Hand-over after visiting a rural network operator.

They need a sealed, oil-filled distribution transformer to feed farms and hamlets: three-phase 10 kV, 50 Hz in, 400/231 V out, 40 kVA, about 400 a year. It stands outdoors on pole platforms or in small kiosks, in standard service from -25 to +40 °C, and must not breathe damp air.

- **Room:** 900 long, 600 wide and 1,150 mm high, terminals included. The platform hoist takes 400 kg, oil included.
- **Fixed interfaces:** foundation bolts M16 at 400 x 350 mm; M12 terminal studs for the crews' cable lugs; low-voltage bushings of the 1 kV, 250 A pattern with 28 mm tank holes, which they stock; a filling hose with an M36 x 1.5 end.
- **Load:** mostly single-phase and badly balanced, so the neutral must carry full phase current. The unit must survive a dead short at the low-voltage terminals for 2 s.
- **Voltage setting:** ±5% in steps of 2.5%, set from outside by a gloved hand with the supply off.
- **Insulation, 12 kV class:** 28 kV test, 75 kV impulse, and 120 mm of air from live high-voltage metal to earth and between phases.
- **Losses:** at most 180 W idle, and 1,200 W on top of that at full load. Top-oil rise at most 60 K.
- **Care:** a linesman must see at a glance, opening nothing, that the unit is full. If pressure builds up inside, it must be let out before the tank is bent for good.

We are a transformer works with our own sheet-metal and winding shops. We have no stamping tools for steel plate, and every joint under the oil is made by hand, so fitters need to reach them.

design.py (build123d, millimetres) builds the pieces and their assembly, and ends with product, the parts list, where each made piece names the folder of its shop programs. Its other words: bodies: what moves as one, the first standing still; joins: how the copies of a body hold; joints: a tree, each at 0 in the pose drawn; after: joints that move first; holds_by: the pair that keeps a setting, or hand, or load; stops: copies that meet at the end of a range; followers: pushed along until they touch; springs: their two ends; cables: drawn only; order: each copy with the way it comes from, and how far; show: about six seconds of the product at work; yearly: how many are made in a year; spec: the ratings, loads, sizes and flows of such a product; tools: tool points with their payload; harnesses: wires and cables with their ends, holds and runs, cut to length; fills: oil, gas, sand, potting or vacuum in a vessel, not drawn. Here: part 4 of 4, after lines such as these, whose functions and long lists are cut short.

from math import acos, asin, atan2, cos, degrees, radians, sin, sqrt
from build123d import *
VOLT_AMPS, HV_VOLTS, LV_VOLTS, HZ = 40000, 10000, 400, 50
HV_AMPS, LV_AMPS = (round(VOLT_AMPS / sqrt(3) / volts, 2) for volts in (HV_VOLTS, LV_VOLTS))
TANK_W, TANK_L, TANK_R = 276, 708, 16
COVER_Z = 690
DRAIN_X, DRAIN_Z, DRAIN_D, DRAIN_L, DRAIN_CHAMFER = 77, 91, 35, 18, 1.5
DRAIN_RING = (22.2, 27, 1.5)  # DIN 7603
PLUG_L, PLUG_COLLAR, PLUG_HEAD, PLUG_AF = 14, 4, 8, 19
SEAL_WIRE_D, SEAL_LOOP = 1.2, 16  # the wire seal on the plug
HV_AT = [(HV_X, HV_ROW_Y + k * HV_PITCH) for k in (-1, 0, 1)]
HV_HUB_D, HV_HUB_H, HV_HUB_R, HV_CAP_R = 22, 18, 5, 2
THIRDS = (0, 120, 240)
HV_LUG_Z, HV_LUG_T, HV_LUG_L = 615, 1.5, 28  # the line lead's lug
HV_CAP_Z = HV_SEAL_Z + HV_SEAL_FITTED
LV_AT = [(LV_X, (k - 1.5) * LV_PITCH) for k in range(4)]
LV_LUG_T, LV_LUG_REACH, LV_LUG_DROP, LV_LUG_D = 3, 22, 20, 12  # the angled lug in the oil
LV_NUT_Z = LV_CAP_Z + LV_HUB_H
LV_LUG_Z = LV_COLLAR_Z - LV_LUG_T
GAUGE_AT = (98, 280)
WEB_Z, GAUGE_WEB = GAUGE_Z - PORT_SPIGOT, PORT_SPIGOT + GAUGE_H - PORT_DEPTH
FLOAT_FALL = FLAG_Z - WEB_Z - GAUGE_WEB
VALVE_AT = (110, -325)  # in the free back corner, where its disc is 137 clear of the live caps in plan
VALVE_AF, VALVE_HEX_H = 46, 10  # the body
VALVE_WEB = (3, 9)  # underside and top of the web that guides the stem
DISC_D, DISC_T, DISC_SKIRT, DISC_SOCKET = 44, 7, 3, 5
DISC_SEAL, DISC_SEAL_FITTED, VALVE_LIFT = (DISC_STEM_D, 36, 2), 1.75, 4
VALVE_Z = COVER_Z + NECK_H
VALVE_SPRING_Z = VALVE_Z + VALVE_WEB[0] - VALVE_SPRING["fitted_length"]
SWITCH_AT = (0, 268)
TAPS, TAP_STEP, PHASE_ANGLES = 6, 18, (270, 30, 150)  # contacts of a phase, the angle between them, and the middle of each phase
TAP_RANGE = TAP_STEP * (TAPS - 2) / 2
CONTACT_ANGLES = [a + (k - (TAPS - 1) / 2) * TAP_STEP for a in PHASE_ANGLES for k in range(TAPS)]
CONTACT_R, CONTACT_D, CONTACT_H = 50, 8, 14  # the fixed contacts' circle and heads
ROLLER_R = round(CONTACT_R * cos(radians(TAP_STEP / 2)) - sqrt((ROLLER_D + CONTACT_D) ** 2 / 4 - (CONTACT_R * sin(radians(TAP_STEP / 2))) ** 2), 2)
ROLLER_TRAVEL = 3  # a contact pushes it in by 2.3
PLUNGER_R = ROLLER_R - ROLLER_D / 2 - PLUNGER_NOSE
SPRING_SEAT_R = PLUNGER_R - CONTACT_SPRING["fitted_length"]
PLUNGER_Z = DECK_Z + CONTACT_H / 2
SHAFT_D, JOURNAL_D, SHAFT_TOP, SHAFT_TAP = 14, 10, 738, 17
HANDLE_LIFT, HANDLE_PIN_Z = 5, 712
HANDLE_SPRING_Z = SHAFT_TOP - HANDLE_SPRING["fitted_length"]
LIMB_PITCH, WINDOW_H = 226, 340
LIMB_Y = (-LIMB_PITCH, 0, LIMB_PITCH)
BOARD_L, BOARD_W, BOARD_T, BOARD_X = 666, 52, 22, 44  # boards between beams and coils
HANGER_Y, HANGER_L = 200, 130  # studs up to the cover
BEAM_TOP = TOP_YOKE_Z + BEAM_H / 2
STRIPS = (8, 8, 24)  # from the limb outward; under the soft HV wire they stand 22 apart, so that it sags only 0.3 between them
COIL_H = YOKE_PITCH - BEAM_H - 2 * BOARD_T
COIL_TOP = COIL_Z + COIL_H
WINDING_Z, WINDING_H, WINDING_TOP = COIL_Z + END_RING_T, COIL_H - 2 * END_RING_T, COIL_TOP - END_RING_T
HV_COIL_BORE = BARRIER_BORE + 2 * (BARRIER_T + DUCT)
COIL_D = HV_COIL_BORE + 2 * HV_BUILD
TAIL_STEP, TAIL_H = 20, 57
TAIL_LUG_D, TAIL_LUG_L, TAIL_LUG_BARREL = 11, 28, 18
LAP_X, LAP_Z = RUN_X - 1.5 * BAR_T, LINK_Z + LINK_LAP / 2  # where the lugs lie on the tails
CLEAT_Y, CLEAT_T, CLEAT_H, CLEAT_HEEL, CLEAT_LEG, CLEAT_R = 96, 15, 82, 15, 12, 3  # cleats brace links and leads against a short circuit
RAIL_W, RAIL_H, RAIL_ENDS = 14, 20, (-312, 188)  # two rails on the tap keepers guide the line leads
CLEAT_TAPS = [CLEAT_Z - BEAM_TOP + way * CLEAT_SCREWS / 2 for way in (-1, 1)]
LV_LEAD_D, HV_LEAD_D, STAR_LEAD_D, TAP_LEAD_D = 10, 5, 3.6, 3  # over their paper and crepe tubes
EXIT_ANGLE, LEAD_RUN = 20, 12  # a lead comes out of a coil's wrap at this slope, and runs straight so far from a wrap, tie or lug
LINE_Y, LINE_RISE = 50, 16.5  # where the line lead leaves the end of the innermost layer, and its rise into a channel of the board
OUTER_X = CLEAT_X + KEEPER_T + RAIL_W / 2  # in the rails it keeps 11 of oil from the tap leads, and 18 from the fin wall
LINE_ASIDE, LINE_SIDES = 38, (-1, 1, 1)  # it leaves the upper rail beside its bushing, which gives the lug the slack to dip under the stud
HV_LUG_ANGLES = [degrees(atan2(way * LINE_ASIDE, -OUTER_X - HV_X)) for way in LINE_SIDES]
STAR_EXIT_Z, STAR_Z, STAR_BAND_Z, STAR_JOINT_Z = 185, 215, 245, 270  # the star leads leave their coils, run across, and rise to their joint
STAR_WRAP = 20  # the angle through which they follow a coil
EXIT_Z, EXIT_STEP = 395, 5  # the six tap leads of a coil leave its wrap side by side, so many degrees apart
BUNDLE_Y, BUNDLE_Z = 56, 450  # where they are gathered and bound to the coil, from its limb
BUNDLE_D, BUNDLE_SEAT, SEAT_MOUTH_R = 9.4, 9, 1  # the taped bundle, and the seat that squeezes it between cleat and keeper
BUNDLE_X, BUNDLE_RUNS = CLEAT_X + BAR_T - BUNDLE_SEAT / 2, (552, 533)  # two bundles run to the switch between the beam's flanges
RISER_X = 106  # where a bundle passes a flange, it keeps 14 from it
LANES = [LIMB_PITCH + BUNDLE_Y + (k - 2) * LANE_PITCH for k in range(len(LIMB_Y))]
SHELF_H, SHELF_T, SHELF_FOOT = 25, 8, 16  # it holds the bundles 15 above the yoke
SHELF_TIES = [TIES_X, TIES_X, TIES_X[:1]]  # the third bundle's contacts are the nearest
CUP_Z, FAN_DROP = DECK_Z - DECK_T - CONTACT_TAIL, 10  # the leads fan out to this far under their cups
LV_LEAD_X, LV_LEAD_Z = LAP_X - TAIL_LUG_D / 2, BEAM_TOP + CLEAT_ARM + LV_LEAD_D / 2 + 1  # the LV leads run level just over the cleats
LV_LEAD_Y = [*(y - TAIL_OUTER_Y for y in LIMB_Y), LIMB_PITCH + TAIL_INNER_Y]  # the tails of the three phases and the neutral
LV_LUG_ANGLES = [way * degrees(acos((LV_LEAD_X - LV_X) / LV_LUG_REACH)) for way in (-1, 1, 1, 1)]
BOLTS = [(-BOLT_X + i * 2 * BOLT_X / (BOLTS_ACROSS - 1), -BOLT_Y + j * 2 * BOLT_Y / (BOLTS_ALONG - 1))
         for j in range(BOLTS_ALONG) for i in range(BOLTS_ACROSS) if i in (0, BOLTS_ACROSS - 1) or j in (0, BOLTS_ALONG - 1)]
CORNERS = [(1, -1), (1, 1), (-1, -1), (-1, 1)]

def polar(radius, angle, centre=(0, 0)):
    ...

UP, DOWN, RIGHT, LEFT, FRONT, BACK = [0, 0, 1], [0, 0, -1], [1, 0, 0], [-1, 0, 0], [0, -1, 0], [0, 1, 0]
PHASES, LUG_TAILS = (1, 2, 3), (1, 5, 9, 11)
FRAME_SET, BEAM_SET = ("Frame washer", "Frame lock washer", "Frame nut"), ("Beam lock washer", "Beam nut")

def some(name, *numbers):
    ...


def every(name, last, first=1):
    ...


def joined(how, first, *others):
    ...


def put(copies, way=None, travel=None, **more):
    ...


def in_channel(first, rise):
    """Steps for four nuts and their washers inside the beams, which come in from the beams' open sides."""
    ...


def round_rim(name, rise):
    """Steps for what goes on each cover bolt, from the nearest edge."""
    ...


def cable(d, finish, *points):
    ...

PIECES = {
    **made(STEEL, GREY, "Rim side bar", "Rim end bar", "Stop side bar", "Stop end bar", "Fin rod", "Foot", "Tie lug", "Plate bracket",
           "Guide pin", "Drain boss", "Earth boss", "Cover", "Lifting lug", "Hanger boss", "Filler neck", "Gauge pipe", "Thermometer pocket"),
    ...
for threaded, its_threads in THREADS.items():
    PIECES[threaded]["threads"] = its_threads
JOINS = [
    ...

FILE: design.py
    *joined("weld", "Rim end bar-1", *every("Rim side bar", 2), "Stop end bar-1", *some("Tie lug", 2, 4)),
    *joined("weld", "Rim end bar-2", *every("Rim side bar", 2), "Stop end bar-2", *some("Tie lug", 1, 3)),
    *[[f"Stop side bar-{n}", f"Rim side bar-{n}", "weld"] for n in (1, 2)],
    *joined("weld", "Fin wall-1", *every("Fin rod", 2), "Rim band-2"),
    *joined("weld", "Cover-1", *every("Lifting lug", 2), *every("Hanger boss", 4), *every("Clamp stud", 9), "Filler neck-1", "Gauge pipe-1", "Thermometer pocket-1"),
    ["Label-1", "Fin wall-1", "glue"],
    *[[pad, f"HV insulator-{n}", "glue"] for n in PHASES for pad in (*some("Clamp pad", n, n + 3), f"HV base ring-{n}")],
    *joined("glue", "Cover gasket-1", *every("Rim side bar", 2), *every("Rim end bar", 2)),
    ["Valve stem-1", "Valve disc-1", "solder"],
    *[[collar, stud, "solder"] for collar, stud in zip(every("Stud collar", 7), every("HV stud", 3) + every("LV stud", 4))],
    *joined("press", "Contact plate-1", *every("Fixed contact", len(CONTACT_ANGLES))),
    *joined("press", "Switch rotor-1", "Stop pin-1", "Cross pin-1"),
    *joined("press", "Switch shaft-1", "Cross pin-1", "Drive pin-1"),
    ["Lock pin-1", "Tap handle-1", "press"],
    *[[mandrel, rivet, "press"] for mandrel, rivet in zip(every("Rivet mandrel", 4), every("Rivet", 4))],
    ["Valve seal-1", "Valve disc-1", "glue"],
    *[[wedge, limb, "glue"] for n, limb in zip(PHASES, ("Outer limb-2", "Centre limb-1", "Outer limb-1")) for wedge in some("Limb wedge", 2 * n - 1, 2 * n)],
    *joined("glue", "Coil board-1", *every("Phase barrier", 2), *some("Rod sleeve", 1, 2)),
    *joined("glue", "Coil board-2", *every("Phase barrier", 2), *some("Rod sleeve", 3, 4)),
    *[[bar, board, "glue"] for end in (1, 2) for bar in every("Coil bar", 6 * end, 6 * end - 5) for board in some("Coil board", 2 * end - 1, 2 * end)],
    # The LV laps are TIG welded across the tails' ends, 25 above the boards, behind a heat shield and with chills clamped on the tail and on a lug's barrel.
    *joined("weld", "Short link-1", *some("LV tail", 4, 6)),
    *joined("weld", "Short link-2", *some("LV tail", 8, 10)),
    *joined("weld", "Long link-1", *some("LV tail", 2, 12)),
    *joined("weld", "Neutral bar-1", *some("LV tail", 3, 7, 11)),
    *[[lug, tail, "weld"] for lug, tail in zip(every("Tail lug", 4), some("LV tail", *LUG_TAILS))],
]

COIL_STEPS = []
for n in PHASES:
    inner, outer, tube = f"LV inner winding-{n}", f"LV outer winding-{n}", f"Barrier tube-{n}"
    its_strips = every("Duct strip", n * sum(STRIPS), (n - 1) * sum(STRIPS) + 1)
    ducts = [its_strips[sum(STRIPS[:k]):sum(STRIPS[:k + 1])] for k in range(len(STRIPS))]
    inner_ends, outer_ends = some("LV tail", 4 * n - 2, 4 * n - 1), some("LV tail", 4 * n - 3, 4 * n)
    # The tails are TIG welded to the strip, clear of the coil. The resin on the paper cures in the drying oven and bonds each coil into one block.
    JOINS += [*joined("glue", inner, f"Coil former-{n}", *ducts[0]), *joined("glue", outer, *ducts[0], *ducts[1], *some("LV end ring", n, n + 3)),
              *joined("glue", tube, *ducts[1], *ducts[2]), *joined("glue", f"HV winding-{n}", *ducts[2], *some("End ring", n, n + 3)),
              *joined("weld", inner, *inner_ends), *joined("weld", outer, *outer_ends)]
    # The LV halves and the hard barrier tube are wound on mandrels and slid on; the HV wire is wound on the strips round the barrier.
    COIL_STEPS += [
        {"group": f"inner half {n}", "steps": [put(inner), put(inner_ends, UP, 20), put(f"LV end ring-{n + 3}", path=[[60, 0, 0], [0, 0, 70]])]},
        {"group": f"outer half {n}", "steps": [put(outer), put(outer_ends, UP, 20)]},
        {"group": f"coil {n}", "steps": [
            put(f"Coil former-{n}"), put(f"@inner half {n}", DOWN, COIL_H + 2 * TAIL_H), put(ducts[0], DOWN, COIL_H + 20),
            put(f"@outer half {n}", DOWN, COIL_H + 2 * TAIL_H), put(f"LV end ring-{n}", DOWN, 20), put(ducts[1], DOWN, COIL_H + 20), put(tube, DOWN, COIL_H + 20),
            put(ducts[2], DOWN, COIL_H + 20), put(f"End ring-{n + 3}", DOWN, COIL_H + 20), put(f"End ring-{n}", DOWN, 20), put(f"HV winding-{n}", in_place="wound")]}]

ORDER = [
    {"group": "tank", "steps": [
        put("Tank floor-1"), put(every("Foot", 2), DOWN, 20), put(every("Guide pin", 4), UP, 20),
        put("Tank shell-1", UP, 100), put("Rim band-1", UP, 20), put("Rim band-2", UP, 80),
        put("Fin wall-1", LEFT, 130), put(every("Fin rod", 2), LEFT, 20), put(every("Rim side bar", 2), UP, 20), put(every("Rim end bar", 2), UP, 20),
        put([*every("Stop side bar", 2), *every("Stop end bar", 2)], UP, 20), put([*some("Tie lug", 1, 3), "Plate bracket-1", "Drain boss-1", "Earth boss-1"], FRONT, 60),
        put([*some("Tie lug", 2, 4), "Earth boss-2"], BACK, 60),
        put(["Rating plate-1", "Drain ring-1", "Earth washer-1"], FRONT, 40), put("Earth washer-3", FRONT, 40), put("Label-1", FRONT, 150),
        *[put([f"Rivet-{n}", f"Rivet mandrel-{n}"], FRONT, 30) for n in range(1, 5)], put(["Drain plug-1", "Earth bolt-1"], FRONT, 50),
        put("Earth washer-2", BACK, 40), put("Earth washer-4", BACK, 40), put("Earth bolt-2", BACK, 50), put("Cover gasket-1", UP, 20)]},
    *COIL_STEPS,
    {"group": "lead shelf", "steps": [put("Lead shelf-1"), put(every("Shelf stud", 2), DOWN, 20)]},
    {"group": "active part", "steps": [
        put("Yoke-1"), put([*every("Outer limb", 2), "Centre limb-1"], UP, 100),
        put("Yoke pad-1", RIGHT, 20), put("Yoke pad-2", LEFT, 20), put("Lower beam-1", RIGHT, 20), put("Lower beam-2", LEFT, 20), put(every("Yoke stud", 2), RIGHT, 160),
        *[put(some(name, *numbers), way, 50) for name in FRAME_SET for numbers, way in (((1, 2), RIGHT), ((5, 6), LEFT))],
        put(every("Bearer", 2), DOWN, 30), put(every("Bearer washer", 4), DOWN, 30), put(every("Bearer screw", 4), DOWN, 50),
        *in_channel(17, 20),
        put(every("Coil board", 2), UP, 450), put(every("Coil bar", 6), UP, 450), *[put(f"@coil {n}", UP, 430) for n in PHASES], put(every("Limb wedge", 6), UP, 430),
        put(every("Phase barrier", 2), UP, 430), put(every("Tie rod", 4), UP, 470),
        *in_channel(9, -20), put(every("Rod sleeve", 4), UP, 430),
        put(every("Coil bar", 12, 7), UP, 110), put(some("Coil board", 3, 4), UP, 110), put("Yoke-2", UP, 100),
        put(some("Yoke pad", 3, 4), UP, 90), put(every("Upper beam", 2), UP, 90), put("Earth strap-1", UP, 60),
        put(some("Yoke stud", 3, 4), LEFT, 180),
        *[put(some(name, *numbers), way, 70) for name in FRAME_SET for numbers, way in (((3, 4), RIGHT), ((7, 8), LEFT))],
        *in_channel(13, 20),
        put("Beam washer-5", UP, 20), put("Strap bolt-1", UP, 30), *[put(f"{name}-5", path=[[0, 0, -15], [80, 0, 0]]) for name in BEAM_SET],
        put("@lead shelf", UP, 30), *[put(some(name, 6, 7), path=[[0, 0, -12], [-80, 0, 0]]) for name in BEAM_SET],
        put(every("Lead cleat", 2) + every("Tap cleat", 2), UP, 90), put(every("Beam washer", 4), UP, 20), put(every("Cleat bolt", 4), UP, 50),
        *[put(some(name, n, n + 1), path=[[0, 0, -15], [0, 20, 0], [side * 80, 0, 0]]) for name in BEAM_SET for n, side in ((1, 1), (3, -1))]]},
    {"group": "rotor", "steps": [
        put("Switch rotor-1"), put("Stop pin-1", DOWN, 20), put("Switch shaft-1", UP, 50), put("Cross pin-1", RIGHT, 60), put(every("O-ring", 2), UP, 60),
        *[put(f"{name}-{n}", [*polar(1, a), 0], 45) for n, a in zip(PHASES, PHASE_ANGLES) for name in ("Contact spring", "Plunger", "Contact roller")]]},
    {"group": "tap handle", "steps": [put("Tap handle-1"), put("Lock pin-1", DOWN, 20)]},
    {"group": "tap switch", "steps": [
        put("Contact plate-1"), put(every("Fixed contact", len(CONTACT_ANGLES)), UP, 30), put("@rotor", UP, 30), put("Switch housing-1", UP, 100),
        *[put(every(name, 3), UP, 30) for name in ("Switch washer", "Switch lock washer", "Switch screw")], put("Gland seal-1", UP, 60)]},
    *[{"group": f"terminal {n}", "steps": [put(stud), put(f"Stud collar-{n}", UP, 160), put(f"Collar cushion-{n}", UP, 160)]}
      for n, stud in enumerate(every("HV stud", 3) + every("LV stud", 4), 1)],
    *[{"group": f"HV bushing {n}", "steps": [
        put(f"HV insulator-{n}"), put(f"@terminal {n}", DOWN, 390), put(f"HV stud seal-{n}", UP, 130), put(f"HV cap-{n}", UP, 120),
        *[put(nut, UP, 100) for nut in some("HV nut", n, n + 3, n + 6)],
        put(f"Clamp pad-{n}", RIGHT, 90), put(f"Clamp pad-{n + 3}", LEFT, 90), put(f"HV base ring-{n}", DOWN, 120),
        put(f"Clamp plate-{n}", RIGHT, 160), put(f"Clamp plate-{n + 3}", [*polar(1, THIRDS[2]), 0], 160)]} for n in PHASES],
    {"group": "oil gauge", "steps": [
        put("Gauge body-1"), put("Float stem-1", UP, 70), put("Float-1", DOWN, 30), put("Gauge flag-1", UP, 20),
        put("Port seal-1", UP, 50), put("Gauge dome-1", UP, 60), put("Port seal-3", DOWN, 80)]},
    {"group": "valve disc", "steps": [put("Valve disc-1"), put("Valve stem-1", DOWN, 20), put("Valve seal-1", DOWN, 60)]},
    {"group": "relief valve", "steps": [
        put("Valve body-1"), put("@valve disc", UP, 60), put("Valve spring-1", DOWN, 50), put("Spring nut-1", DOWN, 50), put("Valve lock nut-1", DOWN, 20), put("Port seal-2", DOWN, 50)]},
    {"group": "cover", "steps": [
        put("Cover-1"), put(every("Clamp stud", 9), UP, 20), put(every("Hanger boss", 4), DOWN, 20),
        put([*every("Lifting lug", 2), "Filler neck-1", "Gauge pipe-1", "Thermometer pocket-1"], UP, 150),
        put("@tap switch", DOWN, 140), put("Tap dial-1", UP, 120), put("Gland nut-1", UP, 120), put("Drive pin-1", path=[[-30, 0, 0], [0, 0, 100]]),
        put("@tap handle", UP, 120), put("Handle spring-1", UP, 90), put("Handle washer-1", UP, 70), put("Handle lock washer-1", UP, 70), put("Handle screw-1", UP, 80),
        put(every("LV base ring", 4), UP, 120), put(every("LV insulator", 4), UP, 140), put(every("LV cushion", 4), DOWN, 80), put(every("LV lower insulator", 4), DOWN, 80),
        *[put(f"@terminal {n}", DOWN, 180) for n in range(4, 8)],
        put(every("LV stud seal", 4), UP, 90), put(every("LV cap", 4), UP, 80), put(every("LV nut", 4), UP, 80), put(every("LV lock nut", 4), UP, 70),
        put(every("LV washer", 8, 5), UP, 50), put(every("LV washer", 12, 9), UP, 50), put(every("LV nut", 12, 9), UP, 50),
        put("Pocket cap-1", UP, 110), *[put(f"@HV bushing {n}", UP, 420) for n in PHASES],
        *[put(some(name, k, k + 3, k + 6), path=[[0, 0, 28], [*polar(40, a), 0]]) for name in ("Clamp washer", "Clamp lock washer", "Clamp nut") for k, a in enumerate(THIRDS, 1)],
        put(every("Stud sleeve", 3), DOWN, 280), put(every("HV nut", 12, 10), DOWN, 40),
        put("@oil gauge", UP, 270), put(every("Hanger stud", 4), DOWN, 90), put(every("Hanger nut", 4), DOWN, 130), put(every("Hanger nut", 8, 5), DOWN, 50),
        put(every("Hanger washer", 4), DOWN, 40), put("@active part", DOWN, 60),
        *[put(f"{name}-{n}", path=[[0, 0, -22], [0, j * (LIMB_PITCH - HANGER_Y), 0], [i * 140, 0, 0]])
          for name, first in (("Hanger washer", 5), ("Hanger lock washer", 1), ("Hanger nut", 9)) for n, (i, j) in enumerate(CORNERS, first)],
        # Links and leads go on last, since they close the spanner's way to the hanger nuts.
        # Each LV lead comes bent, with both lugs crimped on. It is bolted to its stud first, so that the welded lap takes up the scatter.
        *[put(copies, path=[[0, 0, -22], [120, 0, 0]]) for copies in (every("LV lug", 4), every("LV washer", 4), every("Lug lock washer", 4), every("LV nut", 8, 5))],
        put(every("Tail lug", 4), path=[[0, 0, 20], [120, 0, 0]]), put(every("Short link", 2), RIGHT, 90), put("Neutral bar-1", RIGHT, 90), put("Long link-1", RIGHT, 90),
        put(every("Link keeper", 2), RIGHT, 90), put(every("Keeper screw", 2), RIGHT, 100), put("Lead brace-1", RIGHT, 100), put(some("Rail screw", 5, 6), RIGHT, 110),
        # The tap bundles are laid in the open cleats. The line leads are threaded through the rails, and only then get their lugs.
        put(every("Tap keeper", 2), LEFT, 90), put(every("Lead rail", 2), LEFT, 90), put(every("Rail screw", 4), LEFT, 110),
        *[put(f"HV lug-{n}", path=[[0, 0, -20], [0, way * 20, 0], [0, 0, 10], [-130, 0, 0]]) for n, way in zip(PHASES, LINE_SIDES)],
        *[put(nuts, path=[[0, 0, -drop], [-20, 0, 0], [0, 0, 12], [-110, 0, 0]]) for nuts, drop in ((every("HV nut", 15, 13), 19), (every("HV lock nut", 3), 12))]]},
    put("@tank"), put("@cover", UP, 660), put("Bonding clip-1", RIGHT, 70),
    *round_rim("Cover washer", 5), put(every("Cover bolt", len(BOLTS)), UP, 360), *round_rim("Lock washer", -22), *round_rim("Cover nut", -22),
    # In the vacuum chamber the unit is held empty for 30 minutes and filled with oil at 45 C; the valve then closes the brim-full neck.
    put("@relief valve", UP, 60),
]

# Supply: 10 kV, 50 Hz, 2.31 A from the line's fuses to the three HV studs. Output: 400/231 V, 57.7 A from the four LV studs.
# The lines to these studs and to the earth bolts are the installer's. There is no other supply, and no sensor or board.
#   Net            From                          To                                Amps  Lead
#   HV A, B, C     HV winding, first turn        HV lug on its stud                2.31  4 mm2 stranded copper, in a crepe tube
#   A1 to C6       HV winding, taps 1 to 6       Fixed contacts 1 to 18, soldered  2.31  1.5 mm2 copper, six to a taped bundle
#   Star           HV windings, last turns       one crimp sleeve                  2.31  1.5 mm2 copper, in crepe tubes
#   LV a, b, c, n  Tail lug on tail 1, 5, 9, 11  LV lug on its stud                57.7  35 mm2 stranded aluminium
# Each HV phase: stud, line lead, the winding from its innermost layer outward, odd tap, contact, roller, next contact, even tap, the last turns, star.
# Taps 1 and 2 are the ends of the break in the winding, 3 and 4 lie one step of turns from it and 5 and 6 two, so each move of the roller adds or drops a step.
# Each LV phase: stud, lead, tail, outer half, link, inner half on the next limb, neutral bar; the neutral's lead bears the full current too.
# Earth: core, strap, top beam, hangers, cover, bonding clip, tank, earth bolts.
# The winder welds the copper leads to their turns ultrasonically, under the paper, and numbers their free ends.
# All insulation is kraft or crepe paper and every tie is cotton tape, since they go through the drying oven and lie in hot oil.
LINE_WIRE, TAP_WIRE = "4 mm2 brown, stranded copper in kraft paper", "1.5 mm2 brown, copper in kraft paper"
LV_WIRE = "35 mm2 brown, stranded aluminium in kraft paper"
CREPE_TUBE, CREPE_TAPE = "brown sleeve", "brown tape"


def dressed(*way, cover=None):
    """A run that is bent by hand through these ends, holds and corners, which give it its length."""
    return {"via": list(way), "dressed": True, **({"cover": cover} if cover else {})}


def round_coil(n, angle, z, off=0):
    """A point so far off an HV winding; the angle counts from the side of the fins toward +y."""
    return [*polar(COIL_D / 2 + off, 180 - angle, (0, LIMB_Y[n - 1])), z]


def coil_exit(n, angle, z):
    """The end at which a lead comes up out of a winding's wrap, and the lead's first corner."""
    out, up = sin(radians(EXIT_ANGLE)), cos(radians(EXIT_ANGLE))
    end = {"on": f"HV winding-{n}", "by": "lead", "at": round_coil(n, angle, z), "out": [*polar(out, 180 - angle), up]}
    return end, round_coil(n, angle, z + LEAD_RUN * up, LEAD_RUN * out)


def coil_band(n, angle, z, d, along=UP):
    """Tape round a coil binds leads of this diameter to it."""
    return {"by": "tape", "on": f"HV winding-{n}", "at": round_coil(n, angle, z, d / 2), "along": along}


def line_lead(n, phase):
    """From the first turn through the end ring's gap and the board's channel, then up through both rails. It is bound to the lower and slides in the upper."""
    x, y, bushing, angle = -sqrt((HV_COIL_BORE + HV_LEAD_D) ** 2 / 4 - LINE_Y ** 2), LIMB_Y[n - 1] - LINE_Y, HV_AT[n - 1], HV_LUG_ANGLES[n - 1]
    out_z, lug_z, (lower, upper) = WINDING_TOP + LINE_RISE, HV_LUG_Z + HV_LUG_T / 2, (BEAM_TOP + z for z in CLEAT_TAPS)
    top_y, clear = bushing[1] + LINE_SIDES[n - 1] * LINE_ASIDE, RAIL_H / 2 + HV_LEAD_D
    return {"name": f"Line lead {phase}", "after": f"HV lug-{n}",
            "ends": {"coil": {"on": f"HV winding-{n}", "by": "lead", "at": [x, y, WINDING_TOP], "out": UP},
                     "stud": {"on": f"HV stud-{n}", "drawn": f"HV lug-{n}", "by": "ring M12", "at": [*polar(HV_LUG_L, angle, bushing), lug_z],
                              "out": [*polar(1, angle), 0], "fitted_in_place": True}},
            "holds": {"rail": {"by": "tape", "on": "Lead rail-1", "at": [-OUTER_X, y, lower], "along": UP}},
            "runs": [dressed("coil", [x, y, out_z], [-OUTER_X, y, out_z], "rail", [-OUTER_X, y, lower + clear], [-OUTER_X, top_y, upper - clear],
                             [-OUTER_X, top_y, upper + clear], [*polar(HV_LUG_L + LEAD_RUN, angle, bushing), lug_z], "stud", cover=CREPE_TUBE)],
            "wires": [[f"HV {phase}", "coil.1", "stud.1", LINE_WIRE, HV_AMPS]]}


def tap_leads(n, phase):
    """The first two coils send their bundles through the cleats to the shelf; the third stands under it. Each lead leaves at the last tie before its cup."""
    y, lane, shelf_z = LIMB_Y[n - 1] + BUNDLE_Y, LANES[n - 1], BEAM_TOP + SHELF_H + BUNDLE_D / 2
    angle = degrees(asin(2 * BUNDLE_Y / (COIL_D + BUNDLE_D)))
    holds = {"band": coil_band(n, angle, BUNDLE_Z, BUNDLE_D)}
    way = ["band", round_coil(n, angle, BUNDLE_Z + LEAD_RUN, BUNDLE_D / 2), [-RISER_X, y, COIL_TOP + BOARD_T / 3]]
    if n <= len(BUNDLE_RUNS):
        z = BUNDLE_RUNS[n - 1]
        cleats = {f"cleat{k}": {"by": f"Tap cleat-{k}", "at": [-BUNDLE_X, cleat_y, z], "along": BACK, "after": "Rail screw-1"}
                  for k, cleat_y in ((2, -CLEAT_Y), (1, CLEAT_Y)) if cleat_y > y}
        holds |= cleats
        way += [[-BUNDLE_X, y, z], *cleats, [-BUNDLE_X, RAIL_ENDS[1], z], [-RISER_X, lane, z]]
    ties = {f"tie{k}": x for k, x in enumerate(SHELF_TIES[n - 1], 1)}
    holds |= {tie: {"tie": "Lead shelf-1", "at": [x, lane, shelf_z], "along": RIGHT} for tie, x in ties.items()}
    ends, runs = {}, [dressed(*way, [-RISER_X, lane, shelf_z], *ties, cover=CREPE_TAPE)]
    for k in range(1, TAPS + 1):
        contact = (n - 1) * TAPS + k
        cup = polar(CONTACT_R, CONTACT_ANGLES[contact - 1], SWITCH_AT)
        last = [tie for tie, x in ties.items() if x + LEAD_RUN < cup[0]][-1]
        ends[f"tap{k}"], corner = coil_exit(n, angle + (k - (TAPS + 1) / 2) * EXIT_STEP, EXIT_Z)
        ends[f"cup{k}"] = {"on": f"Fixed contact-{contact}", "by": "solder", "at": [*cup, CUP_Z], "out": DOWN}
        runs += [dressed(f"tap{k}", corner, round_coil(n, angle, BUNDLE_Z - LEAD_RUN, BUNDLE_D / 2), "band"),
                 dressed(last, [ties[last] + LEAD_RUN, lane, shelf_z], [*cup, CUP_Z - FAN_DROP], f"cup{k}")]
    return {"name": f"Tap leads {phase}", "after": "Rail screw-5", "ends": ends, "holds": holds, "runs": runs,
            "wires": [[f"{phase}{k}", f"tap{k}.1", f"cup{k}.1", TAP_WIRE, HV_AMPS] for k in range(1, TAPS + 1)]}


def star_leads():
    """The three last turns meet in one crimp sleeve, which is capped with crepe and bound to the middle coil, whose outer layer has nearly its voltage."""
    off, joint_d = STAR_LEAD_D / 2, 2 * TAP_LEAD_D
    knee = (COIL_D / 2 + off) / cos(radians(STAR_WRAP / 2)) - COIL_D / 2
    ends = {"star": {"by": "splice", "at": round_coil(2, 0, STAR_JOINT_Z, joint_d / 2), "along": UP}}
    holds, runs = {"band": coil_band(2, 0, STAR_BAND_Z, joint_d)}, [dressed("band", "star", cover=CREPE_TAPE)]
    for n in PHASES:
        ends[f"coil{n}"], corner = coil_exit(n, 0, STAR_EXIT_Z)
        across = []
        if wrap := (2 - n) * STAR_WRAP:
            for name, coil, angle in ((f"from{n}", n, wrap), (f"onto{n}", 2, -wrap)):
                holds[name] = coil_band(coil, angle, STAR_Z, STAR_LEAD_D, [*polar(1, 90 - angle), 0])
            across = [round_coil(n, 0, STAR_Z, off), round_coil(n, wrap / 2, STAR_Z, knee), f"from{n}", round_coil(n, 1.5 * wrap, STAR_Z, knee),
                      round_coil(2, -1.5 * wrap, STAR_Z, knee), f"onto{n}", round_coil(2, -wrap / 2, STAR_Z, knee), round_coil(2, 0, STAR_Z, off)]
        runs.append(dressed(f"coil{n}", corner, *across, "band", cover=CREPE_TUBE))
    return {"name": "Star point", "after": "Beam nut-3", "ends": ends, "holds": holds, "runs": runs,
            "wires": [["Star", f"coil{n}.1", "star.1", TAP_WIRE, HV_AMPS] for n in PHASES]}


def lv_lead(n, phase):
    """From a tail up to its bushing. A lead with far to go runs level and is tied along the brace; the short one is bound across it."""
    y, y_end = LV_LEAD_Y[n - 1], polar(LV_LUG_REACH, LV_LUG_ANGLES[n - 1], LV_AT[n - 1])[1]
    tail_z, lug_z = LAP_Z + TAIL_LUG_L, LV_LUG_Z - LV_LUG_DROP
    if abs(y_end - y) > 2 * (lug_z - LV_LEAD_Z):
        z, z_end, hold = LV_LEAD_Z, LV_LEAD_Z, {"tie": "Lead brace-1"}
    else:
        z, z_end, hold = BEAM_TOP, lug_z - LEAD_RUN, {"by": "tape", "on": "Lead brace-1"}
    return {"name": f"LV lead {phase}", "after": f"Tail lug-{n}",
            "ends": {"tail": {"on": f"LV tail-{LUG_TAILS[n - 1]}", "drawn": f"Tail lug-{n}", "by": "weld", "at": [LV_LEAD_X, y, tail_z], "out": UP},
                     "stud": {"on": f"LV stud-{n}", "drawn": f"LV lug-{n}", "by": "ring M12", "at": [LV_LEAD_X, y_end, lug_z], "out": DOWN}},
            "holds": {"brace": {**hold, "at": [LV_LEAD_X, (y + y_end) / 2, (z + z_end) / 2], "along": [0, y_end - y, z_end - z], "after": "Rail screw-5"}},
            "runs": [dressed("tail", [LV_LEAD_X, y, z], "brace", [LV_LEAD_X, y_end, z_end], "stud")],
            "wires": [[f"LV {phase}", "tail.1", "stud.1", LV_WIRE, LV_AMPS]]}


HARNESSES = [
    star_leads(),
    *[lv_lead(n, phase) for n, phase in enumerate("abcn", 1)],
    *[leads(n, phase) for leads in (tap_leads, line_lead) for n, phase in zip(PHASES, "ABC")],
]

SEAL_Y = -TANK_L / 2 - DRAIN_L - DRAIN_RING[2] - PLUG_COLLAR - 2

CABLES = [
    cable(SEAL_WIRE_D, "zinc steel", ((DRAIN_X - 2, SEAL_Y, DRAIN_Z - PLUG_AF / 2), [-0.5, 0, -1]), ((DRAIN_X, SEAL_Y, DRAIN_Z - PLUG_AF / 2 - SEAL_LOOP), RIGHT),
          ((DRAIN_X + 2, SEAL_Y, DRAIN_Z - PLUG_AF / 2), [-0.5, 0, 1])),
]

product = {
    "name": "Sealed oil-filled distribution transformer 40 kVA, 10/0.4 kV",
    "yearly": 400,
    "pieces": PIECES,
    "bodies": {
        "frame": ["Tank floor-1"],
        "rotor": ["Switch rotor-1", "Switch shaft-1", "Cross pin-1", "Drive pin-1", "Stop pin-1", *every("O-ring", 2), *every("Contact spring", 3),
                  "Handle spring-1", "Handle washer-1", "Handle lock washer-1", "Handle screw-1"],
        "handle": ["Tap handle-1", "Lock pin-1"],
        **{f"roller {n}": [f"Contact roller-{n}"] for n in PHASES},
        **{f"plunger {n}": [f"Plunger-{n}"] for n in PHASES},
        "float": ["Float stem-1", "Float-1", "Gauge flag-1"],
        "disc": ["Valve disc-1", "Valve stem-1", "Valve seal-1", "Spring nut-1", "Valve lock nut-1"],
    },
    "joins": JOINS,
    "joints": [
        {"name": "tap", "type": "hinge", "on": "frame", "moves": "rotor", "at": [*SWITCH_AT, COVER_Z], "axis": UP, "range": [-TAP_RANGE, TAP_RANGE],
         "after": {"unlock": HANDLE_LIFT}, "holds_by": ["Lock pin-1", "Tap dial-1"]},
        # The handle can also turn on the shaft by the play of its drive slot
        {"name": "unlock", "type": "slide", "on": "rotor", "moves": "handle", "at": [*SWITCH_AT, HANDLE_PIN_Z], "axis": UP, "range": [0, HANDLE_LIFT]},
        *[{"name": f"{body} {n}", "type": "slide", "on": "rotor", "moves": f"{body} {n}", "at": [*polar(ROLLER_R, a, SWITCH_AT), PLUNGER_Z], "axis": [*polar(1, a), 0],
           "range": [-ROLLER_TRAVEL, 0]} for body in ("roller", "plunger") for n, a in zip(PHASES, PHASE_ANGLES)],
        {"name": "oil level", "type": "slide", "on": "frame", "moves": "float", "at": [*GAUGE_AT, WEB_Z], "axis": UP, "range": [-FLOAT_FALL, 0], "holds_by": "load"},
        {"name": "relief", "type": "slide", "on": "frame", "moves": "disc", "at": [*VALVE_AT, VALVE_Z], "axis": UP, "range": [0, VALVE_LIFT]},
    ],
    "stops": [
        *[{"joint": "tap", "at": end, "between": ["Stop pin-1", "Contact plate-1"]} for end in (-TAP_RANGE, TAP_RANGE)],
        {"joint": "unlock", "at": 0, "between": ["Tap handle-1", "Tap dial-1"]},
        {"joint": "unlock", "at": HANDLE_LIFT, "between": ["Tap handle-1", "Handle washer-1"]},
        {"joint": "oil level", "at": 0, "between": ["Float-1", "Gauge body-1"]},
        {"joint": "oil level", "at": -FLOAT_FALL, "between": ["Gauge flag-1", "Gauge body-1"]},
        {"joint": "relief", "at": 0, "between": ["Valve seal-1", "Valve body-1"]},
        {"joint": "relief", "at": VALVE_LIFT, "between": ["Spring nut-1", "Valve body-1"]},
    ],
    "followers": [
        *[{"joint": f"roller {n}", "between": [f"Contact roller-{n}", *every("Fixed contact", n * TAPS, (n - 1) * TAPS + 1)], "toward": 1} for n in PHASES],
        *[{"joint": f"plunger {n}", "between": [f"Plunger-{n}", f"Contact roller-{n}"], "toward": 1} for n in PHASES],
    ],
    "springs": [
        {"copy": "Handle spring-1", "from": ["handle", [*SWITCH_AT, HANDLE_SPRING_Z]], "to": ["rotor", [*SWITCH_AT, SHAFT_TOP]]},
        {"copy": "Valve spring-1", "from": ["disc", [*VALVE_AT, VALVE_SPRING_Z]], "to": ["frame", [*VALVE_AT, VALVE_Z + VALVE_WEB[0]]]},
        *[{"copy": f"Contact spring-{n}", "from": ["rotor", [*polar(SPRING_SEAT_R, a, SWITCH_AT), PLUNGER_Z]], "to": [f"plunger {n}", [*polar(PLUNGER_R, a, SWITCH_AT), PLUNGER_Z]]}
          for n, a in zip(PHASES, PHASE_ANGLES)],
    ],
    "harnesses": HARNESSES,
    "cables": CABLES,
    "fills": [{"in": "Tank floor-1", "of": "mineral oil", "litres": 85.5}],
    "order": ORDER,
    "show": [
        {"move": {"unlock": HANDLE_LIFT}, "seconds": 0.5}, {"move": {"tap": TAP_RANGE}, "seconds": 0.8}, {"move": {"tap": -TAP_RANGE}, "seconds": 1.4},
        {"move": {"tap": 0}, "seconds": 0.8}, {"move": {"unlock": 0}, "seconds": 0.4},
        {"move": {"oil level": -FLOAT_FALL}, "seconds": 0.8}, {"move": {"oil level": 0}, "seconds": 0.8},
        {"move": {"relief": VALVE_LIFT}, "seconds": 0.3}, {"move": {"relief": 0}, "seconds": 0.3},
    ],
    "spec": {
        "size": [525, 800, 1007],
        "grams": 340000,
        "volts": HV_VOLTS, "amps": HV_AMPS, "hz": HZ, "ka": 1.23, "bil_kv": 75, "watts_lost": 1215, "cooling": "ONAN", "ip": "IP00",  # ka is on the LV side
        "loads": [{"in": "Tank shell-1", "bar": 0.3}, {"joint": "tap", "newton_metres": 5}, *[{"on": name, "newtons": 1700, "way": UP} for name in every("Lifting lug", 2)]],
        "flows": [{"of": "oil", "bar": 0.3, "in": [*polar(12, 0, VALVE_AT), COVER_Z + 10], "out": [*polar(DISC_D / 2 + 1, 90, VALVE_AT), VALVE_Z + VALVE_HEX_H + 1.5],
                   "open": {"relief": VALVE_LIFT}, "shut": {"relief": 0}}],
        "mates": [["HV stud-1", "stud M12", [*HV_AT[0], HV_CAP_Z + HV_HUB_H], UP],
                  ["LV stud-1", "stud M12", [*LV_AT[0], LV_NUT_Z], UP],
                  ["Cover-1", "tank hole 1/250", [*LV_AT[0], COVER_Z], UP],
                  ["LV insulator-1", "bushing 1/250", [*LV_AT[0], COVER_Z], UP],
                  ["Filler neck-1", "M36x1.5", [*VALVE_AT, VALVE_Z], UP]],
        "swap": {"pull": UP, "grip": "Lifting lug-1", "live": False, "tools": True},
    },
}
